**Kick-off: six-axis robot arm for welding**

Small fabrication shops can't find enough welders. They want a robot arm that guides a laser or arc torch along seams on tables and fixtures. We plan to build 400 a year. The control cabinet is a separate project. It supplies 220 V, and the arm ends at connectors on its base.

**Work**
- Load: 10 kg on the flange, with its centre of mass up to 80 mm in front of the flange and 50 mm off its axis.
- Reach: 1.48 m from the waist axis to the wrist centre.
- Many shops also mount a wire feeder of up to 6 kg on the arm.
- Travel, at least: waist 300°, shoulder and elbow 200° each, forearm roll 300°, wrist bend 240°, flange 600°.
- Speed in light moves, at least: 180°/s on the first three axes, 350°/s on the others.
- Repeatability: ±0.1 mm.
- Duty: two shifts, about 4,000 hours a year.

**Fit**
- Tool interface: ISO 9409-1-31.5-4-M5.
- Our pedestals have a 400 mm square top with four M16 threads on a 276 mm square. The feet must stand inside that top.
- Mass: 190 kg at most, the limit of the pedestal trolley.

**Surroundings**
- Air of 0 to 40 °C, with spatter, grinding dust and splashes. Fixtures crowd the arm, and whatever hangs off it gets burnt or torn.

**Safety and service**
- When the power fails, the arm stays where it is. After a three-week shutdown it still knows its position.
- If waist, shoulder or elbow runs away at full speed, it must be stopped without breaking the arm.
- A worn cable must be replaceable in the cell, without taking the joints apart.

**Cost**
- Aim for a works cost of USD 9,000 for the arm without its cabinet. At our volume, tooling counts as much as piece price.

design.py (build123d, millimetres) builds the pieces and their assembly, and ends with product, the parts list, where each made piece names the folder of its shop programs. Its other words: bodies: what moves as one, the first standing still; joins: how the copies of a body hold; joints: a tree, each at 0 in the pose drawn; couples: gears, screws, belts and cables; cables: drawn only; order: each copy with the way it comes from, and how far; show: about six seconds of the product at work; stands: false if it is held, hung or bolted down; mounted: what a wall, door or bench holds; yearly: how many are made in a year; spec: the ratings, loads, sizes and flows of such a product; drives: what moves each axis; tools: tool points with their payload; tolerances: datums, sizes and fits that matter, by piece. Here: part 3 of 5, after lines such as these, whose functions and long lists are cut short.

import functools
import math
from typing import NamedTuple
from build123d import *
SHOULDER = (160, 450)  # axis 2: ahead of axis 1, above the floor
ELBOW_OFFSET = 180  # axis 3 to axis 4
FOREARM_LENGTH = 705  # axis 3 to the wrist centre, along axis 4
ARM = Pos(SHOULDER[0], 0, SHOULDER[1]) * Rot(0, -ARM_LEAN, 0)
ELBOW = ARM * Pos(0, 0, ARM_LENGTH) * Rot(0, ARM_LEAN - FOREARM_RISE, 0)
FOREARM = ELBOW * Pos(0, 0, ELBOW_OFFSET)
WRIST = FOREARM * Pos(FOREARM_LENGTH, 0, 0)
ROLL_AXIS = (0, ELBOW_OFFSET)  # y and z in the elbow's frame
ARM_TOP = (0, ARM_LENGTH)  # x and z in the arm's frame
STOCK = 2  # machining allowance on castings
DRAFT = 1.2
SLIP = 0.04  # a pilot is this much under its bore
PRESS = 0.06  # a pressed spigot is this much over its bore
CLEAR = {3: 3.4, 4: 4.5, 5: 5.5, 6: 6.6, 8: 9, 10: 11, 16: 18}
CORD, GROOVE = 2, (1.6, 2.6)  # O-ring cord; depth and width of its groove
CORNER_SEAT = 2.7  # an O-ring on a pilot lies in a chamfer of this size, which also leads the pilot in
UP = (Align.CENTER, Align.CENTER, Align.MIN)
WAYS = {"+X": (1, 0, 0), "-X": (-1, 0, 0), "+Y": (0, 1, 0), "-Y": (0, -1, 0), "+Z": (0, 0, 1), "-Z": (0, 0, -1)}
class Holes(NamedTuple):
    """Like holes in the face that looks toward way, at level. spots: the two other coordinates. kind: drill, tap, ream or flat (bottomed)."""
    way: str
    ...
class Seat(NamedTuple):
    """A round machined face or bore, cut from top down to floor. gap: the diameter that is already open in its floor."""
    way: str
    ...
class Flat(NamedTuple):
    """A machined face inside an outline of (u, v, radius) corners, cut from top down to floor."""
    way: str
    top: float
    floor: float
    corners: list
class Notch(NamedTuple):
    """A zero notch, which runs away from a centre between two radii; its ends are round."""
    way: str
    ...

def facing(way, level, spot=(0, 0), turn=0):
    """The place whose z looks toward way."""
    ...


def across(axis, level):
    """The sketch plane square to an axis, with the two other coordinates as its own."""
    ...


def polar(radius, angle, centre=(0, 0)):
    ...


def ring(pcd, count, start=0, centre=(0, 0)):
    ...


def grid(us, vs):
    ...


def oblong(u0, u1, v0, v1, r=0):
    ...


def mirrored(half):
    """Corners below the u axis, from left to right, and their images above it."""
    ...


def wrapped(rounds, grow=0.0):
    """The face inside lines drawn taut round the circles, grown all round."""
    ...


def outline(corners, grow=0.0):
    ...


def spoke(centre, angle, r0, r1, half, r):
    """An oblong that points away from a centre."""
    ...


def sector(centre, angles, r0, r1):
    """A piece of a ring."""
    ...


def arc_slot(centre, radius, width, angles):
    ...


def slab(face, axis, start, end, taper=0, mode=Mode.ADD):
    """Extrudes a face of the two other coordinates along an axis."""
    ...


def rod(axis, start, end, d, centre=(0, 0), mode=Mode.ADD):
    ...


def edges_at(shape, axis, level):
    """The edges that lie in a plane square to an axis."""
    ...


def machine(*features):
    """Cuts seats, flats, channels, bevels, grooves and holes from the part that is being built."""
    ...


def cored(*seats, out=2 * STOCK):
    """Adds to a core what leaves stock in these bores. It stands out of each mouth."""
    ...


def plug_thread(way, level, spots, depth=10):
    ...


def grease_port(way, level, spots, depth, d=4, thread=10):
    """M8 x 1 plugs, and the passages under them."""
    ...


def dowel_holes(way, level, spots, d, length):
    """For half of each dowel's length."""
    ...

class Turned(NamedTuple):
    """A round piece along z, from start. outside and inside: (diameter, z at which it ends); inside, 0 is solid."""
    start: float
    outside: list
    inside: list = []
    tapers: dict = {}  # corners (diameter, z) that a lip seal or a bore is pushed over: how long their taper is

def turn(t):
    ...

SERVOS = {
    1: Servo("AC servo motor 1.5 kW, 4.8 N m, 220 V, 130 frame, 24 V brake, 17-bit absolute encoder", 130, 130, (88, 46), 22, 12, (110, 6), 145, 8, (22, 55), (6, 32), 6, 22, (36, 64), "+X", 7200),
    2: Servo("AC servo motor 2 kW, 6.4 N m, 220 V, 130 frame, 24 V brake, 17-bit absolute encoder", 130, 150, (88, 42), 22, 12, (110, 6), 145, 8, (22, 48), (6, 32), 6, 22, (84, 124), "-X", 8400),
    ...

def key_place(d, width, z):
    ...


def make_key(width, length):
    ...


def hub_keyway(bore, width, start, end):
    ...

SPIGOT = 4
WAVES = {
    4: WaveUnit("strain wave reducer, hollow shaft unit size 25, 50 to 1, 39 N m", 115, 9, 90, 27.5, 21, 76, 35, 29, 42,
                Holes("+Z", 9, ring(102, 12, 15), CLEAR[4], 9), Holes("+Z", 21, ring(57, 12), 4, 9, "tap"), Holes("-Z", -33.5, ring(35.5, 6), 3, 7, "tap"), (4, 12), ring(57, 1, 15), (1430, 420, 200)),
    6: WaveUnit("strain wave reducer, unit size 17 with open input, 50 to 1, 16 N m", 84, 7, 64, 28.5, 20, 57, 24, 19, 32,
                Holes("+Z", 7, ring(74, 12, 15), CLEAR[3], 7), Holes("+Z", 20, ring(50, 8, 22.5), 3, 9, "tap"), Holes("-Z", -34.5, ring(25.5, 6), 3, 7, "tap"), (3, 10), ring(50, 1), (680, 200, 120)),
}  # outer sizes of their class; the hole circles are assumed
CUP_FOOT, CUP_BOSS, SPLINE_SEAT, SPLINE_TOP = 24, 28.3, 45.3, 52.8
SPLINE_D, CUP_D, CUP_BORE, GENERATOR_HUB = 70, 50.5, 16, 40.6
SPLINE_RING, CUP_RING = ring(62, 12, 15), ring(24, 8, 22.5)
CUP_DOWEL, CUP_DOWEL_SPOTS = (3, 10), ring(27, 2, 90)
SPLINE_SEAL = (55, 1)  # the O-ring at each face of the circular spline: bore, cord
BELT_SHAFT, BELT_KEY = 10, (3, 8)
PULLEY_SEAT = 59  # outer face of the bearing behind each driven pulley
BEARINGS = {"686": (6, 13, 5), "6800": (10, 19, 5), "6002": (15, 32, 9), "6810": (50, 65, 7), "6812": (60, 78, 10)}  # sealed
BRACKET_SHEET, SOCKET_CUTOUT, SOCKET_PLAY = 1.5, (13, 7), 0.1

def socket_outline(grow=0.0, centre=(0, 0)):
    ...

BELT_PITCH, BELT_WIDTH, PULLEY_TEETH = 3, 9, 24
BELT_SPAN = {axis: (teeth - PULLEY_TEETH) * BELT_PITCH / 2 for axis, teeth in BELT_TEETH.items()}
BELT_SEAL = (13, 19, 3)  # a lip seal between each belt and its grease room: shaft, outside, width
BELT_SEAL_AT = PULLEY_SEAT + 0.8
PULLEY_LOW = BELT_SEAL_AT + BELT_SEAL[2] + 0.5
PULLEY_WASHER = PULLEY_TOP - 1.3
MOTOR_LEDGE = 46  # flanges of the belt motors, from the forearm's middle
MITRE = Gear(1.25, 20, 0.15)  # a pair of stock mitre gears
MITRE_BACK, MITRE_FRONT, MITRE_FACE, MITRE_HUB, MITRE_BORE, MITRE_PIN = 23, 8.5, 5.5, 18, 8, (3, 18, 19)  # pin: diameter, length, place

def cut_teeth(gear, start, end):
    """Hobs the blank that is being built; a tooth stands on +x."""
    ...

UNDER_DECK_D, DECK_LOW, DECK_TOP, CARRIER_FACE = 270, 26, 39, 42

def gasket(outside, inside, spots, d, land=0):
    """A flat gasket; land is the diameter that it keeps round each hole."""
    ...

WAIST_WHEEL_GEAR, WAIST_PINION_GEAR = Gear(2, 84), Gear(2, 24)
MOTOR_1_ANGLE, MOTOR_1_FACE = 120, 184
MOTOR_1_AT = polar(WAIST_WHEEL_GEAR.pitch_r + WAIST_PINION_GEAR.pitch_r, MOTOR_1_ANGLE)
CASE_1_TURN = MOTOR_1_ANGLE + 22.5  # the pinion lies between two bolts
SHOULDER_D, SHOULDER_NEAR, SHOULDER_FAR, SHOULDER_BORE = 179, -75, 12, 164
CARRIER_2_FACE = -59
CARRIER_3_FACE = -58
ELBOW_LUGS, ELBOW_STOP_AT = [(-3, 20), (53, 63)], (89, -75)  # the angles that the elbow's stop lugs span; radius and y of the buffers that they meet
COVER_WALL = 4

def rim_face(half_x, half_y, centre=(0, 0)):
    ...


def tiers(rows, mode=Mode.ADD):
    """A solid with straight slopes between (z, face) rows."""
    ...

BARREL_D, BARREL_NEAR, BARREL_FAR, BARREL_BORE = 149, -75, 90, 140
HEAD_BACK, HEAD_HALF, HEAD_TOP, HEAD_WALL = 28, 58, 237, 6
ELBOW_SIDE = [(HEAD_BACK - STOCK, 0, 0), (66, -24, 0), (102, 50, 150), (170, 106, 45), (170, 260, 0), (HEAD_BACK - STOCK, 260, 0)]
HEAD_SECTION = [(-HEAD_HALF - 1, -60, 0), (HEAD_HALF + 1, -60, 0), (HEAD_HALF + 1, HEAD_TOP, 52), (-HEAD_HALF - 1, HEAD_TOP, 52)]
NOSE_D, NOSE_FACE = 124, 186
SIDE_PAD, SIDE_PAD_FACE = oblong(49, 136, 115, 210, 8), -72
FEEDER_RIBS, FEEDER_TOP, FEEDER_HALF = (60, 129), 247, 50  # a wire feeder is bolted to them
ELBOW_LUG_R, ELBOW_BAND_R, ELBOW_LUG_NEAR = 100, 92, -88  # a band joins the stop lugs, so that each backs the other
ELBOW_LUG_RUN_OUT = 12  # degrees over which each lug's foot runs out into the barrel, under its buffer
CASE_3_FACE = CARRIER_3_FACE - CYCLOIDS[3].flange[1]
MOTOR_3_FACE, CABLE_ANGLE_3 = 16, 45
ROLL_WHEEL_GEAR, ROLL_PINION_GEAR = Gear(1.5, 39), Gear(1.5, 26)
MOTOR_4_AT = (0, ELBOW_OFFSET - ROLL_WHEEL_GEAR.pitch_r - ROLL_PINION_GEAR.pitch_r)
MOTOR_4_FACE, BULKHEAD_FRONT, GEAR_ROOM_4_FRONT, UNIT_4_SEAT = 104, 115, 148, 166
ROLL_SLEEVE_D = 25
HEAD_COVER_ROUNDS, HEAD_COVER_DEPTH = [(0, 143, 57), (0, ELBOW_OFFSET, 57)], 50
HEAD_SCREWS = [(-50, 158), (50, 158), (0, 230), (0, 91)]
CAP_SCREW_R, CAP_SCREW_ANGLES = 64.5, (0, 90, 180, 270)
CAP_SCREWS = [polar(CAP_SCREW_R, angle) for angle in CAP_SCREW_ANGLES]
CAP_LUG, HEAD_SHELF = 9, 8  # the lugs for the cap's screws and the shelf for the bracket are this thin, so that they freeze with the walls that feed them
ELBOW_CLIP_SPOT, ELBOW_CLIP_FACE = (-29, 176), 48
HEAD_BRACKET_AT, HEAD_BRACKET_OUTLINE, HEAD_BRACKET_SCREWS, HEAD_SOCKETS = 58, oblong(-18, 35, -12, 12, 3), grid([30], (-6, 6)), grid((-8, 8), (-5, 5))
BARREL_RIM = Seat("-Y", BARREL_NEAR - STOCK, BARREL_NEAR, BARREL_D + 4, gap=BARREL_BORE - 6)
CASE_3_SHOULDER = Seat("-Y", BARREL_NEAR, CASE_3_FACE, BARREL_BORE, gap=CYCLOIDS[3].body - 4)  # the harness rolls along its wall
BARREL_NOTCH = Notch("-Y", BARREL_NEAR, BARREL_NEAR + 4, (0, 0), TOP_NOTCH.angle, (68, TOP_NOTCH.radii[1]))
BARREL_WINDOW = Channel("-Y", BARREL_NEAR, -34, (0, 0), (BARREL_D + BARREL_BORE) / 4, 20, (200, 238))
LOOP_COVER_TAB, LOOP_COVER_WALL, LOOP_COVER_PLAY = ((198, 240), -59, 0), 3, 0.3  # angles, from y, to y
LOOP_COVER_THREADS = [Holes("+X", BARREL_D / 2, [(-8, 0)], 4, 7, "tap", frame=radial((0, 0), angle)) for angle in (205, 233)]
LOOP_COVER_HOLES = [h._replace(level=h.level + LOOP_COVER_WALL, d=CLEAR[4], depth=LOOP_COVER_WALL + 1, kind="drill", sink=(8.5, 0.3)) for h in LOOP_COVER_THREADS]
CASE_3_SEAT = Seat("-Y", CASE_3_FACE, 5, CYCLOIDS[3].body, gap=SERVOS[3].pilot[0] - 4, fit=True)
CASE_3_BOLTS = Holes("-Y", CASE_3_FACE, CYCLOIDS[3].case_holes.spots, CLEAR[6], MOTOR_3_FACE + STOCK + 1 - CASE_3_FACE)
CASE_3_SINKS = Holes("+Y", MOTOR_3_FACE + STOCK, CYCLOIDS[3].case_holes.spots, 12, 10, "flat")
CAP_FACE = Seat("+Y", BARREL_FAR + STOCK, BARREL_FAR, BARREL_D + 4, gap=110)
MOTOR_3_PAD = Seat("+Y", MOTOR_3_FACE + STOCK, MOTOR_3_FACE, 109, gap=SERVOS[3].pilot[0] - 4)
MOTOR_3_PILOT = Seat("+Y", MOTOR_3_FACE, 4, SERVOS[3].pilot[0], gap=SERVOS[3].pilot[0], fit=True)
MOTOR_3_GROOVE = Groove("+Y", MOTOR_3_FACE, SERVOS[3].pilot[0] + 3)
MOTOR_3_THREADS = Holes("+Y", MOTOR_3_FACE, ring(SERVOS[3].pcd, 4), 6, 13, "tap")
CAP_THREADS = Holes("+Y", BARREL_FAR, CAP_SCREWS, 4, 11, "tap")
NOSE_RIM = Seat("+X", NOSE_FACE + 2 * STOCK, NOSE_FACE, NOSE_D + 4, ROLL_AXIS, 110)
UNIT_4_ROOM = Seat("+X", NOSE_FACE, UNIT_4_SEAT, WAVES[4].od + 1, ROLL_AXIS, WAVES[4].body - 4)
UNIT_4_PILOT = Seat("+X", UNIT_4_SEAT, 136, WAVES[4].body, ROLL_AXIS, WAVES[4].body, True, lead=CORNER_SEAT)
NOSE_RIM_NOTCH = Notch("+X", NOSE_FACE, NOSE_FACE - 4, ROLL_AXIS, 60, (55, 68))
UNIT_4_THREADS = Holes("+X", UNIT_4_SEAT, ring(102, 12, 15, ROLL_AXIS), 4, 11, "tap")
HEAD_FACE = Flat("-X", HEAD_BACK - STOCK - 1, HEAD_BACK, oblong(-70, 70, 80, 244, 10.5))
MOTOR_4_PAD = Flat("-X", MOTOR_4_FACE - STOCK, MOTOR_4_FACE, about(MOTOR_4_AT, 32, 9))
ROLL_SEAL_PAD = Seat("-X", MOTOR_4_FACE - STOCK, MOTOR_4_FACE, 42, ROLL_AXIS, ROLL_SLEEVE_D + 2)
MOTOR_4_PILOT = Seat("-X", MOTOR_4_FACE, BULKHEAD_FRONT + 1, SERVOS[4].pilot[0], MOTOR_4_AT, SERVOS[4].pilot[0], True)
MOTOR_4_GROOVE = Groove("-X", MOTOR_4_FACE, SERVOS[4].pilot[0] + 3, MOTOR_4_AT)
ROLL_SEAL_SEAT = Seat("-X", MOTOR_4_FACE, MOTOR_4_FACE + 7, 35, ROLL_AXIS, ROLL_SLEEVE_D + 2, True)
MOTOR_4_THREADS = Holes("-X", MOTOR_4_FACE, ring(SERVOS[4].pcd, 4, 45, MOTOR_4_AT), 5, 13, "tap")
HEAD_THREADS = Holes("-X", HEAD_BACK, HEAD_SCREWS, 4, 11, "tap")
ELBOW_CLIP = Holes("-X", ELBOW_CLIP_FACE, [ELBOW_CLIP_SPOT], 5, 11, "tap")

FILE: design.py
HEAD_BRACKET_THREADS = Holes("-X", HEAD_BRACKET_AT + BRACKET_SHEET, [(y, z + ELBOW_OFFSET) for y, z in HEAD_BRACKET_SCREWS], 4, HEAD_SHELF + 2, "tap")
FEEDER_THREADS = Holes("+Z", FEEDER_TOP, grid(FEEDER_RIBS, (-40, 40)), 6, 12, "tap")
ELBOW_GREASE = grease_port("-X", -BARREL_D / 2, [(3, 0)], 24)
ROLL_GREASE = plug_thread("+Y", HEAD_HALF, [(132, 150)])
ROLL_OUTLET = plug_thread("+Z", HEAD_TOP + 2, [(142, 0)], 12)


@functools.cache
def elbow_skin():
    with BuildPart() as pad:
        slab(outline(SIDE_PAD), "Y", -HEAD_HALF + 18, SIDE_PAD_FACE, 5)
        fillet(edges_at(pad.part, "Y", SIDE_PAD_FACE), 3)
    with BuildPart() as ribs:
        for x in FEEDER_RIBS:
            slab(outline(oblong(x - 6.5, x + 6.5, -FEEDER_HALF, FEEDER_HALF, 4)), "Z", ELBOW_OFFSET + 10, FEEDER_TOP)
        fillet(edges_at(ribs.part, "Z", FEEDER_TOP), 1.5)
    with BuildPart() as elbow:
        slab(outline(ELBOW_SIDE), "Y", -HEAD_HALF, HEAD_HALF)
        front = [e for y in (-HEAD_HALF, HEAD_HALF) for e in edges_at(elbow.part, "Y", y) if e.center().X > 66 and e.center().Z < 250]
        fillet(front, 12)
        slab(outline(HEAD_SECTION), "X", 0, 200, mode=Mode.INTERSECT)
        with Locations(facing("+X", 100, ROLL_AXIS)):
            Cone(HEAD_HALF - 3, NOSE_D / 2, NOSE_FACE + STOCK - 100, align=UP)
        fillet(elbow.new_edges, 10)
        rod("Y", BARREL_NEAR - STOCK, BARREL_FAR + STOCK, BARREL_D)
        fillet(elbow.new_edges, 10)
        add(pad.part)
        fillet(elbow.new_edges, 4)
        add(ribs.part)
        for angles, r, near in (*((lug, ELBOW_LUG_R, ELBOW_LUG_NEAR) for lug in ELBOW_LUGS), ((ELBOW_LUGS[0][1], ELBOW_LUGS[1][0]), ELBOW_BAND_R, ELBOW_LUG_NEAR + 3)):
            slab(sector((0, 0), angles, 60, r), "Y", BARREL_NEAR + 2, -HEAD_HALF + 16)
            slab(sector((0, 0), angles, BARREL_RIM.d / 2 + 0.5, r), "Y", near, BARREL_NEAR + 2)
        for face, sense in ((ELBOW_LUGS[0][0], -1), (ELBOW_LUGS[1][1], 1)):
            foot = [(60, -1), (BARREL_D / 2 + 3, -1), (BARREL_D / 2 + 3, ELBOW_LUG_RUN_OUT / 3), (BARREL_D / 2 - 0.5, ELBOW_LUG_RUN_OUT), (60, ELBOW_LUG_RUN_OUT)]
            slab(outline([(*polar(r, face + sense * angle), 0) for r, angle in foot[::sense]]), "Y", BARREL_NEAR + 2, -HEAD_HALF + 16)
    return elbow.part


@functools.cache
def elbow_room():
    """Neck and head, the gear room of axis 4, and both ends of the barrel"""
    with BuildPart() as room:
        slab(outline(ELBOW_SIDE, -HEAD_WALL), "Y", HEAD_WALL - HEAD_HALF, HEAD_HALF - HEAD_WALL)
        fillet([e for y in (-1, 1) for e in edges_at(room.part, "Y", y * (HEAD_HALF - HEAD_WALL)) if e.center().X > 66 and e.center().Z < 250], 9)
        slab(outline(HEAD_SECTION, -HEAD_WALL), "X", 0, GEAR_ROOM_4_FRONT, mode=Mode.INTERSECT)
        slab(wrapped(HEAD_COVER_ROUNDS, -HEAD_WALL - 0.2), "X", HEAD_BACK - STOCK - 1, HEAD_BACK + 12)
        rod("Y", -100, 100, BARREL_D, mode=Mode.SUBTRACT)
        slab(outline(oblong(-70, 70, 60, 250)), "X", MOTOR_4_FACE - STOCK, BULKHEAD_FRONT, mode=Mode.SUBTRACT)
        for spot in HEAD_SCREWS:
            rod("X", 0, HEAD_BACK + 18, 9.5, spot, mode=Mode.SUBTRACT)
        y, z = ELBOW_CLIP_SPOT
        slab(outline(oblong(-HEAD_HALF, y + 6, z - 7, z + 7, 5)), "X", ELBOW_CLIP_FACE, ELBOW_CLIP_FACE + 17, mode=Mode.SUBTRACT)
        slab(outline(oblong(24, HEAD_HALF + 5, ELBOW_OFFSET - 12, ELBOW_OFFSET + 12, 5)), "X", HEAD_BRACKET_THREADS.level, HEAD_BRACKET_THREADS.level + HEAD_SHELF, mode=Mode.SUBTRACT)
        rod("Y", BARREL_NEAR - STOCK - 1, CASE_3_FACE - STOCK, BARREL_BORE - 2 * STOCK)
        rod("Y", MOTOR_3_FACE + STOCK, BARREL_FAR + STOCK + 1, BARREL_BORE - 2)
        for angle in CAP_SCREW_ANGLES:
            lug = wrapped([(*polar(r, angle), CAP_LUG / 2) for r in (CAP_SCREW_R, BARREL_D / 2)])
            slab(lug, "Y", BARREL_FAR - 17, BARREL_FAR + STOCK + 1, mode=Mode.SUBTRACT)
        slab(outline([(50, 4, 3), (72.5, 4, 1), (86, 32, 3), (71, 58, 3), (50, 58, 3)]), "Y", -52, CASE_3_FACE - 19)  # from the arm's gallery into the neck
        slab(spoke((0, 0), CABLE_ANGLE_3, 58, 84, 10, 4), "Y", 20, 48)  # to motor 3
        rod("X", MOTOR_4_FACE, BULKHEAD_FRONT + 1, ROLL_SEAL_SEAT.gap, ROLL_AXIS)
        cored(CASE_3_SEAT, MOTOR_3_PILOT, UNIT_4_ROOM, UNIT_4_PILOT, MOTOR_4_PILOT, ROLL_SEAL_SEAT, out=STOCK + 1)
    return room.part


def make_elbow_housing():
    with BuildPart() as elbow:
        add(elbow_skin())
        add(elbow_room(), mode=Mode.SUBTRACT)
        machine(BARREL_RIM, CASE_3_SHOULDER, CASE_3_SEAT, CASE_3_BOLTS, BARREL_NOTCH, BARREL_WINDOW, *LOOP_COVER_THREADS)
        machine(CAP_FACE, MOTOR_3_PAD, MOTOR_3_PILOT, MOTOR_3_GROOVE, CASE_3_SINKS, MOTOR_3_THREADS, CAP_THREADS, ROLL_GREASE)
        machine(NOSE_RIM, UNIT_4_ROOM, UNIT_4_PILOT, UNIT_4_THREADS, NOSE_RIM_NOTCH)
        machine(HEAD_FACE, MOTOR_4_PAD, MOTOR_4_PILOT, MOTOR_4_GROOVE, ROLL_SEAL_PAD, ROLL_SEAL_SEAT, MOTOR_4_THREADS, HEAD_THREADS, ELBOW_CLIP, HEAD_BRACKET_THREADS, *ELBOW_GREASE)
        machine(FEEDER_THREADS, ROLL_OUTLET)
    return elbow.part


def make_elbow_loop_cover():
    """Fills the barrel's window flush with its bore, in the elbow's frame; its tab stays clear of the buffers"""
    w, (angles, start, end) = BARREL_WINDOW, LOOP_COVER_TAB
    with BuildPart() as cover:
        slab(arc_slot(w.centre, w.radius, w.width - 2 * LOOP_COVER_PLAY, w.angles) & sector(w.centre, (180, 270), BARREL_BORE / 2, BARREL_D / 2), "Y", w.top, w.floor - LOOP_COVER_PLAY)
        slab(sector(w.centre, angles, BARREL_D / 2, BARREL_D / 2 + LOOP_COVER_WALL), "Y", start, end)
        machine(*LOOP_COVER_HOLES)
    return cover.part


def make_head_bracket():
    with BuildPart() as bracket:
        with BuildSketch():
            add(outline(HEAD_BRACKET_OUTLINE))
            add([socket_outline(centre=spot) for spot in HEAD_SOCKETS], mode=Mode.SUBTRACT)
            with Locations(HEAD_BRACKET_SCREWS):
                Circle(CLEAR[4] / 2, mode=Mode.SUBTRACT)
        extrude(amount=BRACKET_SHEET)
    return bracket.part


CAP_D, CAP_HEIGHT, COVER_FLANGE, COVER_SINK = 146, 59, 7, 8.5
CAP_RIM = rim_face(CAP_D / 2, CAP_D / 2)
CAP_HOLES = Holes("+Z", CAP_HEIGHT, CAP_SCREWS, CLEAR[4], CAP_HEIGHT + STOCK, sink=(COVER_SINK, CAP_HEIGHT - COVER_FLANGE))
HEAD_COVER_RIM = rim_face(57, 76, (0, 161.5))
HEAD_COVER_HOLES = Holes("+Z", COVER_FLANGE + 1, HEAD_SCREWS, CLEAR[4], COVER_FLANGE + 1 + STOCK, sink=(8, 1))


def cap_body(inset, low):
    r = CAP_D / 2 - inset
    with BuildSketch(Plane.XZ) as section:
        add(outline([(0, low, 0), (r + 0.4, low, 0), (r - 0.6, 36 - inset / 2, 12 - inset), (r - 22 + inset / 2, CAP_HEIGHT - inset, 14 - inset), (0, CAP_HEIGHT - inset, 0)]))
    revolve(section.sketch, Axis.Z)


def bosses(spots, d, height):
    """Leaves screw bosses standing in a cover's core."""
    for spot in spots:
        rod("Z", -STOCK - 1, height, d, spot, mode=Mode.SUBTRACT)


@functools.cache
def cap_skin():
    with BuildPart() as cap:
        cap_body(0, -STOCK)
    return cap.part


@functools.cache
def cap_room():
    with BuildPart() as room:
        cap_body(COVER_WALL, -STOCK - 1)
        bosses(CAP_SCREWS, 15, CAP_HEIGHT)
    return room.part


def make_elbow_cap():
    with BuildPart() as cap:
        add(cap_skin())
        add(cap_room(), mode=Mode.SUBTRACT)
        machine(CAP_RIM, CAP_HOLES)
    return cap.part


def make_cap_gasket():
    return gasket(Face(Wire.make_circle(CAP_D / 2)), Face(Wire.make_circle(CAP_D / 2 - 5)), CAP_SCREWS, CLEAR[4], 12)


def head_cover_body(inset, low):
    slab(wrapped(HEAD_COVER_ROUNDS, -inset), "Z", low, HEAD_COVER_DEPTH - inset, DRAFT)


@functools.cache
def head_cover_skin():
    with BuildPart() as cover:
        head_cover_body(0, -STOCK)
        fillet(edges_at(cover.part, "Z", HEAD_COVER_DEPTH), 38)
        for spot, angle in zip(HEAD_SCREWS, (180, 0, 90, 270)):  # scallops for the screws' heads
            slab(spoke(spot, angle, -4.8, 20, 4.8, 4.7), "Z", HEAD_COVER_HOLES.level, HEAD_COVER_DEPTH, -DRAFT, Mode.SUBTRACT)
    return cover.part


@functools.cache
def head_cover_room():
    with BuildPart() as room:
        head_cover_body(COVER_WALL, -STOCK - 1)
        fillet(edges_at(room.part, "Z", HEAD_COVER_DEPTH - COVER_WALL), 38 - COVER_WALL)
        bosses(HEAD_SCREWS, 16.5, HEAD_COVER_DEPTH)
    return room.part


def make_head_cover():
    with BuildPart() as cover:
        add(head_cover_skin())
        add(head_cover_room(), mode=Mode.SUBTRACT)
        machine(HEAD_COVER_RIM, HEAD_COVER_HOLES)
    return cover.part


def make_head_gasket():
    return gasket(wrapped(HEAD_COVER_ROUNDS), wrapped(HEAD_COVER_ROUNDS, -HEAD_WALL), HEAD_SCREWS, CLEAR[4], 11)


# ---------------------------------------------------------------- drive of axis 4
ROLL_OUTPUT = UNIT_4_SEAT + WAVES[4].face
TUBE_ROOT, TUBE_ROOT_D, TUBE_PILOT = 200, 122, 76
TUBE_ROOT_RING = ring(106, 6, 30)
TUBE_ROOT_DOWEL, TUBE_ROOT_DOWEL_SPOTS = (6, 16), ring(106, 1)
ROLL_WHEEL = Turned(-4, [(ROLL_WHEEL_GEAR.tip_d, 10)], [(WAVES[4].end, 0), (WAVES[4].bore, 10)])  # from the reducer's input end, backward
ROLL_WHEEL_HOLES = Holes("+Z", 10, WAVES[4].input_holes.spots, CLEAR[3], 10)
ROLL_PINION_WASHER = SERVOS[4].shaft[1] + 0.5
ROLL_PINION = Turned(SERVOS[4].collar, [(26, 18), (ROLL_PINION_GEAR.tip_d, 33)], [(SERVOS[4].shaft[0], ROLL_PINION_WASHER), (20, 33)])  # in its motor's frame
ADAPTER = Turned(ROLL_OUTPUT - 2, [(WAVES[4].recess - SLIP, ROLL_OUTPUT), (TUBE_ROOT_D, TUBE_ROOT), (TUBE_PILOT - SLIP, TUBE_ROOT + SPIGOT)], [(ROLL_SLEEVE_D + 1, TUBE_ROOT + SPIGOT)])
ADAPTER_HOLES = Holes("+Z", TUBE_ROOT + SPIGOT, WAVES[4].output_holes.spots, CLEAR[4], 17, sink=(8, 4.5))
ADAPTER_THREADS = Holes("+Z", TUBE_ROOT, TUBE_ROOT_RING, 6, 15, "tap")
ADAPTER_DOWELS = dowel_holes("-Z", ROLL_OUTPUT, WAVES[4].dowel_spots, *WAVES[4].dowel), dowel_holes("+Z", TUBE_ROOT, TUBE_ROOT_DOWEL_SPOTS, *TUBE_ROOT_DOWEL)
ADAPTER_NOTCH = Notch("-Z", ROLL_OUTPUT, ROLL_OUTPUT + 4, (0, 0), NOSE_RIM_NOTCH.angle, (56, NOSE_RIM_NOTCH.radii[1]))
ROLL_SLEEVE = Turned(MOTOR_4_FACE - 4, [(ROLL_SLEEVE_D, ROLL_OUTPUT), (ROLL_SLEEVE_D + 1 + PRESS, TUBE_ROOT + SPIGOT), (32, TUBE_ROOT + SPIGOT + 3)], [(21, TUBE_ROOT + SPIGOT + 3)],
                     {(ROLL_SLEEVE_D, MOTOR_4_FACE - 4): 3})


def make_roll_wheel():
    with BuildPart() as wheel:
        turn(ROLL_WHEEL)
        machine(ROLL_WHEEL_HOLES)
        cut_teeth(ROLL_WHEEL_GEAR, ROLL_WHEEL.start, ROLL_WHEEL.outside[0][1])
    return wheel.part


def make_roll_pinion():
    with BuildPart() as pinion:
        turn(ROLL_PINION)
        hub_keyway(SERVOS[4].shaft[0], SERVOS[4].key[0], ROLL_PINION.start, ROLL_PINION.outside[1][1])
        cut_teeth(ROLL_PINION_GEAR, ROLL_PINION.outside[0][1], ROLL_PINION.outside[1][1])
    return pinion.part


def make_forearm_adapter():
    with BuildPart() as adapter:
        turn(ADAPTER)
        machine(ADAPTER_HOLES, ADAPTER_THREADS, *ADAPTER_DOWELS, ADAPTER_NOTCH)
    return adapter.part


def make_roll_sleeve():
    with BuildPart() as sleeve:
        turn(ROLL_SLEEVE)
    return sleeve.part


# ---------------------------------------------------------------- forearm tube, along z from axis 3
FORK_BACK = -235  # from the wrist centre
TUBE_END, TUBE_END_D, TUBE_END_PILOT = FOREARM_LENGTH + FORK_BACK, 104, 72
TUBE_WAIST = [(61, 226), (53.5, 266), (43.5, 330), (41.5, 390), (45.5, 432), (52, 463)]  # radius, z
TUBE_BORE = [(36, 210), (40.5, 240), (41, 280), (38.5, 330), (36.5, 390), (35.5, 432), (30, 463)]
TUBE_END_RING, TUBE_END_DOWEL, TUBE_END_DOWEL_SPOTS = ring(94, 6, 30), (5, 12), ring(94, 1)
SEAT_CUTTER = (40, 9)  # the disc that faces each screw's seat from the side: diameter, width


class Scallops(NamedTuple):
    """The recesses for the screws of a flange. The floor rises away from the seats."""
    spots: list
    seat: float
    floor: float
    half: float
    end: float
    end_floor: float

    @property
    def sense(self):
        return math.copysign(1, self.end - self.seat)

    @property
    def angles(self):
        return [math.degrees(math.atan2(v, u)) for u, v in self.spots]

    @property
    def cutter_at(self):
        return self.floor + 0.5 + SEAT_CUTTER[0] / 2


ROOT_SCALLOPS, END_SCALLOPS = Scallops(TUBE_ROOT_RING, 226, 46, 19, 345, 48.5), Scallops(TUBE_END_RING, 462, 41, 15, 385, 43.2)
TUBE_ROOT_FACE = Seat("-Z", TUBE_ROOT - 2 * STOCK, TUBE_ROOT, TUBE_ROOT_D + 4, gap=70)
TUBE_ROOT_PILOT = Seat("-Z", TUBE_ROOT, TUBE_ROOT + 8, TUBE_PILOT, gap=72, fit=True)
TUBE_ROOT_HOLES = Holes("-Z", TUBE_ROOT, TUBE_ROOT_RING, CLEAR[6], ROOT_SCALLOPS.seat - TUBE_ROOT + STOCK + 1)
TUBE_TIP = Seat("+Z", TUBE_END + SPIGOT + STOCK, TUBE_END + SPIGOT, TUBE_END_PILOT + 8, gap=60)
TUBE_END_FACE = Seat("+Z", TUBE_END + SPIGOT, TUBE_END, TUBE_END_D + 6, spigot=TUBE_END_PILOT - SLIP)
TUBE_END_HOLES = Holes("+Z", TUBE_END, TUBE_END_RING, CLEAR[5], TUBE_END - END_SCALLOPS.seat + STOCK + 1)
TUBE_DOWELS = dowel_holes("-Z", TUBE_ROOT, TUBE_ROOT_DOWEL_SPOTS, *TUBE_ROOT_DOWEL), dowel_holes("+Z", TUBE_END, TUBE_END_DOWEL_SPOTS, *TUBE_END_DOWEL)


def waisted(rows, low, high):
    """Revolves a curve through (radius, z) rows, with straight ends."""
    (r0, z0), (r1, z1) = rows[0], rows[-1]
    with BuildSketch(Plane.XZ) as section:
        with BuildLine():
            Spline(rows)
            Polyline((r1, z1), (r1, high), (0, high), (0, low), (r0, low), (r0, z0))
        make_face()
    revolve(section.sketch, Axis.Z)


@functools.cache
def tube_skin():
    with BuildPart() as tube:
        waisted(TUBE_WAIST, TUBE_ROOT - STOCK, TUBE_END + STOCK)
        rod("Z", TUBE_END, TUBE_TIP.top, TUBE_END_PILOT + 2 * STOCK)
        for s in (ROOT_SCALLOPS, END_SCALLOPS):
            rows = ((s.seat + s.sense * (STOCK - 0.5), s.floor), (s.end, s.end_floor))
            scallop = Solid.make_loft([(Pos(0, 0, z) * outline(mirrored([(floor, -s.half, 9), (floor + 22, -s.half - 10, 0)]))).outer_wire() for z, floor in rows], ruled=True)
            add([scallop.rotate(Axis.Z, angle) for angle in s.angles], mode=Mode.SUBTRACT)
    return tube.part


@functools.cache
def tube_room():
    with BuildPart() as room:
        waisted(TUBE_BORE, TUBE_ROOT - STOCK - 1, TUBE_TIP.top + 1)
    return room.part


def make_forearm_tube():
    with BuildPart() as tube:
        add(tube_skin())
        add(tube_room(), mode=Mode.SUBTRACT)
        machine(TUBE_ROOT_FACE, TUBE_ROOT_PILOT, TUBE_ROOT_HOLES, TUBE_TIP, TUBE_END_FACE, TUBE_END_HOLES, *TUBE_DOWELS)
        for s in (ROOT_SCALLOPS, END_SCALLOPS):
            for angle in s.angles:
                rod("Z", s.seat, s.seat + s.sense * SEAT_CUTTER[1], SEAT_CUTTER[0], polar(s.cutter_at, angle), mode=Mode.SUBTRACT)
    return tube.part


# ---------------------------------------------------------------- fork, about the wrist centre
FORK_SIDE = mirrored([(-221, -50, 45), (-135, -55.5, 500), (-45, -54, 600), (48, -48, 16)])
FORK_HALF, FORK_GAP, FORK_RIM = 58, 45, 8
THROAT = [(-107, -70, 0), (80, -70, 0), (80, 70, 0), (-107, 70, 0), (-107, 52, 10), (-99, 30, 20), (-99, -30, 20), (-107, -52, 10)]
BAY_FRONT = -104  # front wall of the motors' bay
COVER_SCREWS = [(x, way * z) for x, z in ((-163, 44.5), (-112, 48.5), (-45, 46), (34, 41)) for way in (-1, 1)]
# The plates are bedded in heat-sink paste on 650 and 520 mm2 of ledge, and give each motor's heat to the fork through 0.3 K/W: at its rated torque motor 5 runs 46 K over the air.
MOTOR_PLATE_THICKNESS, LEDGE_HALF, LEDGE_GAP = 8, 22, 7  # a gap in the upper ledge lets the motor's plug by
PLATE_SCREWS = {5: grid((-13, 13), (-38, 38)), 6: grid((-11.5, 11.5), (-26.5, 26.5))}  # about each motor's axis
PLATE_OUTLINES = {5: mirrored([(-29.5, -30, 4), (-20, -30, 3), (-20, -43.5, 5), (20, -43.5, 5), (20, -30, 3), (29.5, -30, 4)]),
                  6: mirrored([(-20, -20, 5), (-18.5, -32, 5), (18.5, -32, 5), (20, -20, 5)])}
BELT_SIDE = {5: "+Y", 6: "-Y"}
CARTRIDGE_D, CARTRIDGE_FLANGE_D, CARTRIDGE_SEAT = 74, 88, FORK_HALF - 4
CARTRIDGE_PCD, CARTRIDGE_DOWEL = 80.5, (3, 10)
CARTRIDGE_RING, RETAINER_RING = ring(CARTRIDGE_PCD, 12, 15), ring(75, 4, 45)
TRUNNION_BEARING = 47
BEND_ZERO = (38, -27)  # under the near cover a gauge pin goes through the fork into the wrist when axis 5 is at zero

FORK_FACES = [Flat(way, sign * (FORK_HALF + STOCK), sign * FORK_HALF, oblong(-226, 52, -60, 60)) for way, sign in (("+Y", 1), ("-Y", -1))]
FORK_BACK_FACE = Seat("-X", FORK_BACK - 2 * STOCK, FORK_BACK, TUBE_END_D + 4, gap=TUBE_END_PILOT - 12)
FORK_PILOT = Seat("-X", FORK_BACK, FORK_BACK + SPIGOT + 2, TUBE_END_PILOT, gap=TUBE_END_PILOT - 10, fit=True)
FORK_THREADS = Holes("-X", FORK_BACK, TUBE_END_RING, 5, 12, "tap")
CARTRIDGE_SINK = Seat("+Y", FORK_HALF, CARTRIDGE_SEAT, CARTRIDGE_FLANGE_D + 0.5, gap=CARTRIDGE_D - 4)
CARTRIDGE_BORE = Seat("+Y", CARTRIDGE_SEAT, FORK_GAP - 1, CARTRIDGE_D, gap=CARTRIDGE_D, fit=True)
CARTRIDGE_THREADS = Holes("+Y", CARTRIDGE_SEAT, CARTRIDGE_RING, 3, 10, "tap")
CARTRIDGE_DOWELS = Holes("+Y", CARTRIDGE_SEAT, ring(CARTRIDGE_PCD, 2), CARTRIDGE_DOWEL[0], CARTRIDGE_DOWEL[1] - FORK_HALF + CARTRIDGE_SEAT + 1, "ream")
TRUNNION_BEARING_SEAT = Seat("-Y", -FORK_HALF, 1 - FORK_GAP, BEARINGS["6810"][1], gap=BEARINGS["6810"][1], fit=True)  # right through, so that the outer ring can slide
FORK_ZERO = Holes("-Y", -FORK_HALF, [BEND_ZERO], 4, FORK_HALF - FORK_GAP + 1, "ream")
FORK_ZERO_THREAD = Holes("-Y", -FORK_HALF, [BEND_ZERO], 5, 7.5, "tap")  # once the pin is out, a screw seals its hole, and with it the belts and motors
FORK_DOWEL = dowel_holes("-X", FORK_BACK, TUBE_END_DOWEL_SPOTS, *TUBE_END_DOWEL)
CHEEK_POCKETS = [Flat(way, sign * FORK_HALF, sign * (FORK_GAP + 6), oblong(-94, -52, -38, 38, 10.5)) for way, sign in (("+Y", 1), ("-Y", -1))]  # to save weight
RETAINER_THREADS = Holes("-Y", -FORK_HALF, RETAINER_RING, 3, 8, "tap")
COVER_THREADS = [Holes(way, sign * FORK_HALF, COVER_SCREWS, 4, 9, "tap") for way, sign in (("+Y", 1), ("-Y", -1))]
LEDGE_FACES, LEDGE_THREADS = {}, {}
for axis, way in BELT_SIDE.items():
    sign, (a, b) = sum(WAYS[way]), PLATE_SCREWS[axis][-1]
    LEDGE_FACES[axis] = Flat(way, sign * FORK_HALF, sign * MOTOR_LEDGE, oblong(-BELT_SPAN[axis] - a - 11, -BELT_SPAN[axis] + a + 11, -b - 6, b + 6, 6))
    LEDGE_THREADS[axis] = Holes(way, sign * MOTOR_LEDGE, [(u - BELT_SPAN[axis], v) for u, v in PLATE_SCREWS[axis]], 4, 12, "tap")


@functools.cache
def fork_skin():
    with BuildPart() as fork:
        slab(outline(FORK_SIDE), "Y", -FORK_HALF - STOCK, FORK_HALF + STOCK)
        slab(outline(THROAT), "Y", -FORK_GAP, FORK_GAP, mode=Mode.SUBTRACT)
        with Locations(facing("+X", FORK_BACK - STOCK)):
            Cylinder(TUBE_END_D / 2, 24, align=UP)
        with Locations(facing("+X", FORK_BACK - STOCK + 24)):
            Cone(TUBE_END_D / 2, TUBE_END_D / 2 - 4, 55, align=UP)
    return fork.part


@functools.cache
def fork_room():
    """The motors' bay, open at both sides, with ledges for their plates"""
    with BuildPart() as room:
        slab(outline(FORK_SIDE, -FORK_RIM + 1), "Y", -FORK_HALF - STOCK - 1, FORK_HALF + STOCK + 1)
        slab(outline([(-230, -60, 0), (-116, -60, 0), (-113, -44, 6), (BAY_FRONT, -32, 4), (BAY_FRONT, 32, 4), (-113, 44, 6), (-116, 60, 0), (-230, 60, 0)]), "Y", -70, 70, mode=Mode.INTERSECT)
        for spot in COVER_SCREWS[:4]:
            rod("Y", -70, 70, 11, spot, mode=Mode.SUBTRACT)
        for axis, h in LEDGE_THREADS.items():
            sign, x, z = sum(WAYS[h.way]), -BELT_SPAN[axis], SERVOS[axis].side / 2 + 1.5
            for ledge in (oblong(x - LEDGE_HALF, x + LEDGE_HALF, -70, -z, 3), oblong(x - LEDGE_HALF, x - LEDGE_GAP, z, 70, 3), oblong(x + LEDGE_GAP, x + LEDGE_HALF, z, 70, 3)):
                slab(outline(ledge), "Y", h.level - sign * 10, h.level + sign * STOCK, mode=Mode.SUBTRACT)
        rod("X", FORK_BACK - STOCK - 1, FORK_BACK + 45, FORK_PILOT.gap)
        cored(FORK_PILOT, out=STOCK + 1)
        rod("Y", FORK_GAP - 1, FORK_HALF + STOCK + 1, CARTRIDGE_D - 2 * STOCK)
        cored(TRUNNION_BEARING_SEAT, out=STOCK + 1)
    return room.part


def make_fork():
    with BuildPart() as fork:
        add(fork_skin())
        add(fork_room(), mode=Mode.SUBTRACT)
        machine(*FORK_FACES, FORK_BACK_FACE, FORK_PILOT, FORK_THREADS, *COVER_THREADS, *LEDGE_FACES.values(), *LEDGE_THREADS.values())
        machine(CARTRIDGE_SINK, CARTRIDGE_BORE, CARTRIDGE_THREADS, CARTRIDGE_DOWELS, TRUNNION_BEARING_SEAT, RETAINER_THREADS, FORK_ZERO, FORK_ZERO_THREAD, FORK_DOWEL, *CHEEK_POCKETS)
    return fork.part


GROMMET_SHEET, GROMMET_RADIUS, GROMMET_ANGLES, GROMMET_HOLE_D, GROMMET_SLIT = 2.5, 26, (126, 110, 70, 54), 3.4, (10, 0.5)  # slit: inner end, width
GROMMET_HOLES = [polar(GROMMET_RADIUS, angle) for angle in GROMMET_ANGLES]


def make_wrist_grommet():
    """Squeezed between tube and fork, it shuts the motors' bay and grips the cables, whose small plugs are pushed through its slits from the bay."""
    with BuildPart() as grommet:
        with BuildSketch():
            Circle(TUBE_END_PILOT / 2 - 0.5)
            with Locations(GROMMET_HOLES):
                Circle(GROMMET_HOLE_D / 2, mode=Mode.SUBTRACT)
            add([spoke((0, 0), angle, GROMMET_SLIT[0], GROMMET_RADIUS, GROMMET_SLIT[1] / 2, 0) for angle in GROMMET_ANGLES], mode=Mode.SUBTRACT)
        extrude(amount=GROMMET_SHEET)
    return grommet.part


SIDE_COVER_HEIGHT, SIDE_COVER_WALL = 21, 3.5
SIDE_COVER_CROWN = mirrored([(-203, -21, 19), (-135, -24, 200), (-45, -42, 200), (37, -38, 10)])
SIDE_COVER_SHOULDER = mirrored([(-212, -34, 31), (-135, -36, 400), (-45, -47, 300), (42, -43, 13)])
SIDE_COVER_RIM = rim_face(135, 56, (-86.5, 0))

SIDE_COVER_HOLES = Holes("+Z", SIDE_COVER_HEIGHT, COVER_SCREWS, CLEAR[4], SIDE_COVER_HEIGHT + STOCK, sink=(COVER_SINK, SIDE_COVER_HEIGHT - 9))


def side_cover_body(inset, low):
    skirt = 8 - inset / 2
    tiers([(low, outline(FORK_SIDE, 0.1 - inset)), (skirt, outline(FORK_SIDE, -0.4 - inset))])
    loft([Pos(0, 0, skirt) * outline(FORK_SIDE, -0.4 - inset), Pos(0, 0, 17.5 - 0.8 * inset) * outline(SIDE_COVER_SHOULDER, -0.7 * inset),
          Pos(0, 0, SIDE_COVER_HEIGHT - inset) * outline(SIDE_COVER_CROWN, -0.3 * inset)], ruled=True)


@functools.cache
def side_cover_skin():
    with BuildPart() as cover:
        side_cover_body(0, -STOCK)
    return cover.part


@functools.cache
def side_cover_room():
    with BuildPart() as room:
        side_cover_body(SIDE_COVER_WALL, -STOCK - 1)
        bosses(COVER_SCREWS, 13, SIDE_COVER_HEIGHT)
    return room.part


@functools.cache
def make_side_cover():
    with BuildPart() as cover:
        add(side_cover_skin())
        add(side_cover_room(), mode=Mode.SUBTRACT)
        machine(SIDE_COVER_RIM, SIDE_COVER_HOLES)
    return cover.part


@functools.cache
def make_side_gasket():
    return gasket(outline(FORK_SIDE), outline(FORK_SIDE, -4), COVER_SCREWS, CLEAR[4], 12.5)


def plate_threads(axis):
    return Holes("-Z", 0, ring(SERVOS[axis].pcd, 4, 45), SERVOS[axis].screw, MOTOR_PLATE_THICKNESS + 2, "tap")


def plate_pilot(axis):
    return Seat("-Z", 0, MOTOR_PLATE_THICKNESS + 0.5, SERVOS[axis].pilot[0] + 0.1)


PLATE_SLOT = 3  # travel for tensioning a belt


def motor_plate(axis):
    with BuildPart() as plate:
        with BuildSketch():
            add(outline(PLATE_OUTLINES[axis]))
            with Locations(PLATE_SCREWS[axis]):
                SlotCenterToCenter(PLATE_SLOT, CLEAR[4], mode=Mode.SUBTRACT)
        extrude(amount=MOTOR_PLATE_THICKNESS)
        machine(plate_pilot(axis), plate_threads(axis))
    return plate.part


def make_bend_motor_plate():
    return motor_plate(5)


def make_flange_motor_plate():
    return motor_plate(6)


# ---------------------------------------------------------------- wrist
WRIST_HALF, WRIST_FRONT, WRIST_HEIGHT, WRIST_R, WRIST_EDGE = 43, 82, 50, 46, 14
BEND_BEARING, BEVEL_ROOM_D, BEVEL_ROOM_END, FLANGE_BEARING = 26, 30, 8, MITRE_BACK
TRUNNION_RING = ring(39, 6, 30)

WRIST_SIDES = [Flat(way, sign * (WRIST_HALF + STOCK), sign * WRIST_HALF, oblong(-50, 90, -54, 54)) for way, sign in (("+Y", 1), ("-Y", -1))]
WRIST_FACE = Flat("+X", WRIST_FRONT + 2 * STOCK, WRIST_FRONT, oblong(-48, 48, -54, 54))
BEND_BEARING_SEAT = Seat("+Y", WRIST_HALF, BEND_BEARING, BEARINGS["6812"][1], fit=True)
CUP_SEAT = Seat("+Y", BEND_BEARING, CUP_FOOT, 72)
CUP_PILOT = Holes("+Y", CUP_FOOT, [(0, 0)], 12, CUP_FOOT - BEVEL_ROOM_END + 1, "ream")
CUP_THREADS = Holes("+Y", CUP_FOOT, CUP_RING, 5, 11, "tap")
CUP_DOWELS = Holes("+Y", CUP_FOOT, CUP_DOWEL_SPOTS, CUP_DOWEL[0], CUP_DOWEL[1] - CUP_BOSS + CUP_FOOT + 1.3, "ream")
TRUNNION_SEAT = Seat("-Y", -WRIST_HALF, BEVEL_ROOM_END, BEVEL_ROOM_D, fit=True)
TRUNNION_THREADS = Holes("-Y", -WRIST_HALF, TRUNNION_RING, 4, 11, "tap")
UNIT_6_PILOT = Seat("+X", WRIST_FRONT, WRIST_FRONT - WAVES[6].depth - 1, WAVES[6].body, gap=36, fit=True, lead=CORNER_SEAT)
FLANGE_SHAFT_ROOM = Seat("+X", UNIT_6_PILOT.floor, 36, 40, gap=28)
FLANGE_BEARING_SEAT = Seat("+X", FLANGE_SHAFT_ROOM.floor, FLANGE_BEARING - 0.5, BEARINGS["6002"][1], gap=24, fit=True)
BEVEL_WAY = Seat("+X", FLANGE_BEARING_SEAT.floor, 0, 28.5)
UNIT_6_THREADS = Holes("+X", WRIST_FRONT, WAVES[6].housing_holes.spots, 3, 9, "tap")
# Grease goes in behind reducer 6, past the mitre gears, and out at the back; with that outlet shut it goes on through reducer 5 and out of its cap
WRIST_GREASE = plug_thread("+Z", WRIST_HEIGHT - 1, [(52, 0)], 13)
WRIST_OUTLET = plug_thread("-X", -WRIST_R, [(0, 0)], 11)
GREASE_WAYS = Holes("+X", 46, [(-10, -24)], 5, 30), Holes("+Y", CUP_FOOT, [(-28, 0)], 5, 18)
WRIST_ZERO = Holes("-Y", -WRIST_HALF, [BEND_ZERO], FORK_ZERO.d, 6, "ream")


@functools.cache
def wrist_skin():
    with BuildPart() as wrist:
        slab(wrapped([(0, 0, WRIST_R), (WRIST_FRONT + STOCK, -WRIST_HEIGHT, 0), (WRIST_FRONT + STOCK, WRIST_HEIGHT, 0)]), "Y", -WRIST_HALF - STOCK, WRIST_HALF + STOCK)
        a, b = WRIST_HALF + 6, WRIST_HEIGHT + 4
        rows = ((-50, 8), (20, 10), (WRIST_FRONT + 3, WRIST_EDGE + 10))  # the long edges are bevelled, more and more toward the front
        loft([across("X", x) * outline(mirrored([(-a, c - b, 4), (c - a, -b, 4), (a - c, -b, 4), (a, c - b, 4)])) for x, c in rows], ruled=True, mode=Mode.INTERSECT)
    return wrist.part


@functools.cache
def wrist_room():
    with BuildPart() as room:
        slab(Face(Wire.make_circle(WRIST_R - 8)), "Y", -26, 8)  # grease room
        slab(outline(oblong(18, 60, -50, 50)), "Y", -30, 10, mode=Mode.SUBTRACT)
        slab(outline(oblong(-33, 33, -39, 39, 18)), "X", FLANGE_SHAFT_ROOM.floor + 7, 62)
        slab(outline(oblong(20, 60, -50, 50)), "X", 0, 46, mode=Mode.SUBTRACT)
        cored(BEND_BEARING_SEAT, TRUNNION_SEAT, UNIT_6_PILOT, FLANGE_SHAFT_ROOM, FLANGE_BEARING_SEAT, BEVEL_WAY, out=STOCK + 1)
    return room.part


def make_wrist_body():
    with BuildPart() as wrist:
        add(wrist_skin())
        add(wrist_room(), mode=Mode.SUBTRACT)
        machine(*WRIST_SIDES, WRIST_FACE, BEND_BEARING_SEAT, CUP_SEAT, CUP_PILOT, CUP_THREADS, CUP_DOWELS, TRUNNION_SEAT, TRUNNION_THREADS, WRIST_ZERO)
        machine(UNIT_6_PILOT, FLANGE_SHAFT_ROOM, FLANGE_BEARING_SEAT, BEVEL_WAY, UNIT_6_THREADS, WRIST_GREASE, WRIST_OUTLET, *GREASE_WAYS)
    return wrist.part


# Round pieces on axis 5, at their distance from the wrist centre
JOURNAL = 0.02  # a bearing's journal is a sliding fit, this much under its bore; the ring is set in retaining compound
BEND_SEAL, BEND_SEAL_AT = (70, BEARINGS["6812"][1], 5), WRIST_HALF - 0.5  # shaft, outside, width; its back
SPLINE_GLAND = (SPLINE_SEAL[0] + 2.2 * SPLINE_SEAL[1], 0.75 * SPLINE_SEAL[1])  # diameter, depth
CARTRIDGE = Turned(BEND_BEARING, [(60 - JOURNAL, BEND_BEARING + 10), (64, BEND_BEARING + 10.5), (BEND_SEAL[0], FORK_GAP - 1), (CARTRIDGE_D - SLIP, CARTRIDGE_SEAT), (CARTRIDGE_FLANGE_D, FORK_HALF)],
                   [(53, SPLINE_SEAT - SPLINE_GLAND[1]), (SPLINE_GLAND[0], SPLINE_SEAT), (SPLINE_D, FORK_HALF)], {(BEND_SEAL[0], BEND_BEARING + 10.5): 1.8})
CARTRIDGE_HOLES = Holes("+Z", FORK_HALF, CARTRIDGE_RING, CLEAR[3], 4)
CARTRIDGE_DOWEL_HOLES = Holes("+Z", FORK_HALF, CARTRIDGE_DOWELS.spots, CARTRIDGE_DOWEL[0], FORK_HALF - CARTRIDGE_SEAT + 1, "ream")
SPLINE_THREADS = Holes("+Z", SPLINE_SEAT, SPLINE_RING, 3, 5.5, "tap")
BELT_SEAL_TOP = BELT_SEAL_AT + BELT_SEAL[2]
BEND_CAP = Turned(SPLINE_TOP, [(SPLINE_D - SLIP, PULLEY_SEAT + 1), (26, BELT_SEAL_TOP)], [(SPLINE_GLAND[0], SPLINE_TOP + SPLINE_GLAND[1]), (19, PULLEY_SEAT), (16.5, BELT_SEAL_AT), (BELT_SEAL[1], BELT_SEAL_TOP)])
BEND_CAP_HOLES = Holes("+Z", PULLEY_SEAT + 1, SPLINE_RING, 3.5, 8, sink=(6, 3.3))
BEND_OUTLET = plug_thread("+Z", PULLEY_SEAT + 1, [(20, 0)], 9)
SEAL_SLEEVE = Turned(PULLEY_SEAT, [(BELT_SEAL[0], PULLEY_LOW)], [(BELT_SHAFT, PULLEY_LOW)], {(BELT_SEAL[0], PULLEY_SEAT): 0.9})
# The wave generator's thrust, 74 N at peak torque, goes outward through the cap's bearing into the cap's shoulder, and inward through the cup's bearing into a solid shim.
CUP_BEARING, CUP_SHIM = CUP_BOSS + 1, (10, 12.8, 0.8)  # the shim is chosen at fitting, for 0.05 of end play at most
CLAMP_TOP = CUP_BEARING + 5
CLAMP_RING = Turned(CUP_FOOT - 5, [(CUP_PILOT.d - SLIP, CUP_FOOT + 0.3), (CUP_BORE - SLIP, CUP_BOSS), (32, CUP_BOSS + 0.6), (39, CLAMP_TOP)], [(0, CUP_BEARING - CUP_SHIM[2]), (13, CLAMP_TOP)])
CLAMP_RING_HOLES = Holes("+Z", CLAMP_TOP, CUP_RING, CLEAR[5], CLAMP_TOP - CUP_BOSS)
SHAFT_END = PULLEY_WASHER - 0.4
BEND_SHAFT = Turned(CUP_BEARING + 0.3, [(6 - JOURNAL, CLAMP_TOP), (8, CLAMP_TOP + 1.5), (13, GENERATOR_HUB), (BELT_SHAFT - JOURNAL, SHAFT_END)])
SHAFT_END_THREAD = Holes("+Z", SHAFT_END, [(0, 0)], 4, 8, "tap")
GENERATOR_KEY, PULLEY_KEY = 47, PULLEY_LOW + BELT_KEY[1] / 2
CROSS_BEARING = MITRE_BACK + 2
CROSS_SHAFT = Turned(MITRE_FRONT + 1.5, [(MITRE_BORE - JOURNAL, MITRE_BACK), (12.6, CROSS_BEARING), (BELT_SHAFT - JOURNAL, SHAFT_END)])
CROSS_SPACER = Turned(CROSS_BEARING + 5, [(12.6, PULLEY_SEAT - 5)], [(BELT_SHAFT + 0.2, PULLEY_SEAT - 5)])
MITRE_PIN_HOLE = Holes("+X", MITRE_BORE / 2, [(0, MITRE_PIN[2])], MITRE_PIN[0], MITRE_BORE + 1)
TRUNNION = Turned(CROSS_BEARING - 0.5, [(BEVEL_ROOM_D - SLIP, WRIST_HALF), (53.5, TRUNNION_BEARING), (50 - JOURNAL, PULLEY_SEAT), (26, BELT_SEAL_TOP)],
                  [(19, CROSS_BEARING + 5), (16.5, PULLEY_SEAT - 5), (BELT_SEAL[1], BELT_SEAL_TOP)])
TRUNNION_HOLES = Holes("+Z", PULLEY_SEAT, TRUNNION_RING, CLEAR[4], 16, sink=(7.5, 5))
TRUNNION_RING_AT = 37  # its O-ring
TRUNNION_GROOVE = (BEVEL_ROOM_D - 2 * GROOVE[0], TRUNNION_RING_AT - GROOVE[1] / 2, TRUNNION_RING_AT + GROOVE[1] / 2)  # diameter, start, end
SHIM = (58, 64.8, 0.5)  # chosen at fitting, so that the retainer pushes the outer ring 0.05 in and preloads both bearings of axis 5
RETAINER = Turned(TRUNNION_BEARING + 7 + SHIM[2], [(65 - 0.1, FORK_HALF), (83, FORK_HALF + 2.5)], [(60, FORK_HALF), (51, FORK_HALF + 2.5)])
RETAINER_HOLES = Holes("+Z", FORK_HALF + 2.5, RETAINER_RING, CLEAR[3], 2.6)


def drilled(piece, *holes):
    with BuildPart() as part:
        turn(piece)
        machine(*holes)
    return part.part


def make_bend_cartridge():
    return drilled(CARTRIDGE, CARTRIDGE_HOLES, CARTRIDGE_DOWEL_HOLES, SPLINE_THREADS)


def make_bend_cap():
    return drilled(BEND_CAP, BEND_CAP_HOLES, BEND_OUTLET)


@functools.cache
def make_seal_sleeve():
    return drilled(SEAL_SLEEVE)


def make_clamp_ring():
    return drilled(CLAMP_RING, CLAMP_RING_HOLES)


def keyed_shaft(piece, keys, *holes):
    with BuildPart() as shaft:
        turn(piece)
        for z in keys:
            add(make_key(*BELT_KEY).moved(key_place(BELT_SHAFT, BELT_KEY[0], z)), mode=Mode.SUBTRACT)
        machine(*holes)
    return shaft.part


def make_bend_shaft():
    return keyed_shaft(BEND_SHAFT, (GENERATOR_KEY, PULLEY_KEY), SHAFT_END_THREAD)


def make_cross_shaft():
    return keyed_shaft(CROSS_SHAFT, (PULLEY_KEY,), SHAFT_END_THREAD, MITRE_PIN_HOLE)


def make_cross_spacer():
    return drilled(CROSS_SPACER)


def make_trunnion():
    d, start, end = TRUNNION_GROOVE
    return drilled(TRUNNION, TRUNNION_HOLES, Seat("+Z", end, start, BEVEL_ROOM_D + 1, spigot=d))


def make_bearing_retainer():
    return drilled(RETAINER, RETAINER_HOLES)


# Round pieces on axis 6, at their distance from the wrist centre
UNIT_6_END, UNIT_6_OUTPUT, TOOL_FACE = WRIST_FRONT + WAVES[6].input_holes.level, WRIST_FRONT + WAVES[6].face, 133
FLANGE_SHAFT = Turned(MITRE_FRONT + 1.5, [(MITRE_BORE - JOURNAL, MITRE_BACK), (15 - JOURNAL, FLANGE_BEARING + 9), (18, UNIT_6_END - 4), (WAVES[6].end, UNIT_6_END), (WAVES[6].bore - SLIP, UNIT_6_END + 4)])
FLANGE_SHAFT_HOLES = Holes("-Z", UNIT_6_END - 4, WAVES[6].input_holes.spots, CLEAR[3], 4)
NOSE = Turned(WRIST_FRONT + 0.3, [(88, WRIST_FRONT + 12), (76, WRIST_FRONT + 15), (67, 115), (62, 120.5)], [(WAVES[6].od + 0.1, WRIST_FRONT + WAVES[6].flange), (WAVES[6].body + 0.3, UNIT_6_OUTPUT + 0.5), (57, 120.5)])
NOSE_HOLES = Holes("+Z", WRIST_FRONT + 15, WAVES[6].housing_holes.spots, CLEAR[3], 8, sink=(6, 6.2))
NOSE_NOTCH = Notch("+Z", 120.5, 116.5, (0, 0), 45, (26, 36))
TOOL_RIM = (40, 6)  # the standard's rim, turned to h8: diameter, height. The flange's own screws are sunk in the shoulder beside it
TOOL_FLANGE = Turned(UNIT_6_OUTPUT - 2, [(WAVES[6].recess - SLIP, UNIT_6_OUTPUT), (56, 121), (60, TOOL_FACE - TOOL_RIM[1]), (TOOL_RIM[0], TOOL_FACE)], [(22, UNIT_6_OUTPUT + 12), (0, TOOL_FACE - 13), (12, TOOL_FACE - 5), (20, TOOL_FACE)])
TOOL_FLANGE_HOLES = Holes("+Z", TOOL_FACE - TOOL_RIM[1], WAVES[6].output_holes.spots, CLEAR[3], 25, sink=(6, 3.2))
TOOL_RING = ring(31.5, 8)
TOOL_THREADS = Holes("+Z", TOOL_FACE, TOOL_RING[1:], 5, 10, "tap")
TOOL_DOWEL = Holes("+Z", TOOL_FACE, TOOL_RING[:1], 5, 8, "ream")
TOOL_FLANGE_DOWEL = dowel_holes("-Z", UNIT_6_OUTPUT, WAVES[6].dowel_spots, *WAVES[6].dowel)
TOOL_NOTCH = Notch("-Z", UNIT_6_OUTPUT, 125, (0, 0), NOSE_NOTCH.angle, (26.5, 35))


def make_flange_shaft():
    return drilled(FLANGE_SHAFT, FLANGE_SHAFT_HOLES, MITRE_PIN_HOLE)


def make_nose():
    return drilled(NOSE, NOSE_HOLES, NOSE_NOTCH)


def make_tool_flange():
    return drilled(TOOL_FLANGE, TOOL_FLANGE_HOLES, TOOL_THREADS, TOOL_DOWEL, TOOL_FLANGE_DOWEL, TOOL_NOTCH)


# ---------------------------------------------------------------- where things stand
CYCLOID_1 = facing("-Z", CARRIER_FACE)
CASE_1 = CYCLOID_1 * Rot(0, 0, -CASE_1_TURN)
CYCLOID_2 = facing("-Y", CARRIER_2_FACE, SHOULDER)
CARRIER_2 = ARM * facing("-Y", CARRIER_2_FACE)
CARRIER_3 = ARM * facing("-Y", CARRIER_3_FACE, ARM_TOP)
CASE_3 = ELBOW * facing("-Y", CARRIER_3_FACE)
UNIT_4 = FOREARM * facing("+X", UNIT_4_SEAT)
UNIT_6 = WRIST * facing("+X", WRIST_FRONT)
WAIST_INPUT = Rot(0, 0, MOTOR_1_ANGLE)
ROLL_INPUT = FOREARM * facing("-X", UNIT_4_SEAT + WAVES[4].input_holes.level, turn=90)
ON_AXIS_4, ON_AXIS_6 = FOREARM * facing("+X", 0), WRIST * facing("+X", 0)
SIDES = {axis: WRIST * facing(way, 0) for axis, way in BELT_SIDE.items()}
FLANGE_INPUT = ON_AXIS_6 * Rot(0, 0, 180 / MITRE.teeth)
MOTOR_AXES = {axis: SIDES[axis] * Pos(-BELT_SPAN[axis], 0, 0) for axis in BELT_SIDE}
MOTOR_PULLEYS = {axis: MOTOR_AXES[axis] * Rot(0, 0, 360 / PULLEY_TEETH * (BELT_SPAN[axis] / BELT_PITCH % 1)) for axis in BELT_SIDE}
MOTORS = {1: facing("-Z", MOTOR_1_FACE, MOTOR_1_AT, 90), 2: facing("-Y", SHOULDER_FAR, SHOULDER, 90), 3: ELBOW * facing("-Y", MOTOR_3_FACE, turn=CABLE_ANGLE_3 - 90),
          4: ELBOW * facing("+X", MOTOR_4_FACE, MOTOR_4_AT, -90), 5: MOTOR_AXES[5] * Pos(0, 0, MOTOR_LEDGE) * Rot(0, 0, 180), 6: MOTOR_AXES[6] * Pos(0, 0, MOTOR_LEDGE)}
ROTORS = {**MOTORS, 1: facing("-Z", MOTOR_1_FACE, MOTOR_1_AT, -MOTOR_1_ANGLE - 180 / WAIST_PINION_GEAR.teeth), 4: MOTORS[4] * Rot(0, 0, 180 + 180 / ROLL_PINION_GEAR.teeth),
          **{axis: place * Pos(0, 0, MOTOR_LEDGE) for axis, place in MOTOR_PULLEYS.items()}}
INPUT_GEAR_LENGTH = {2: 67, 3: 68}
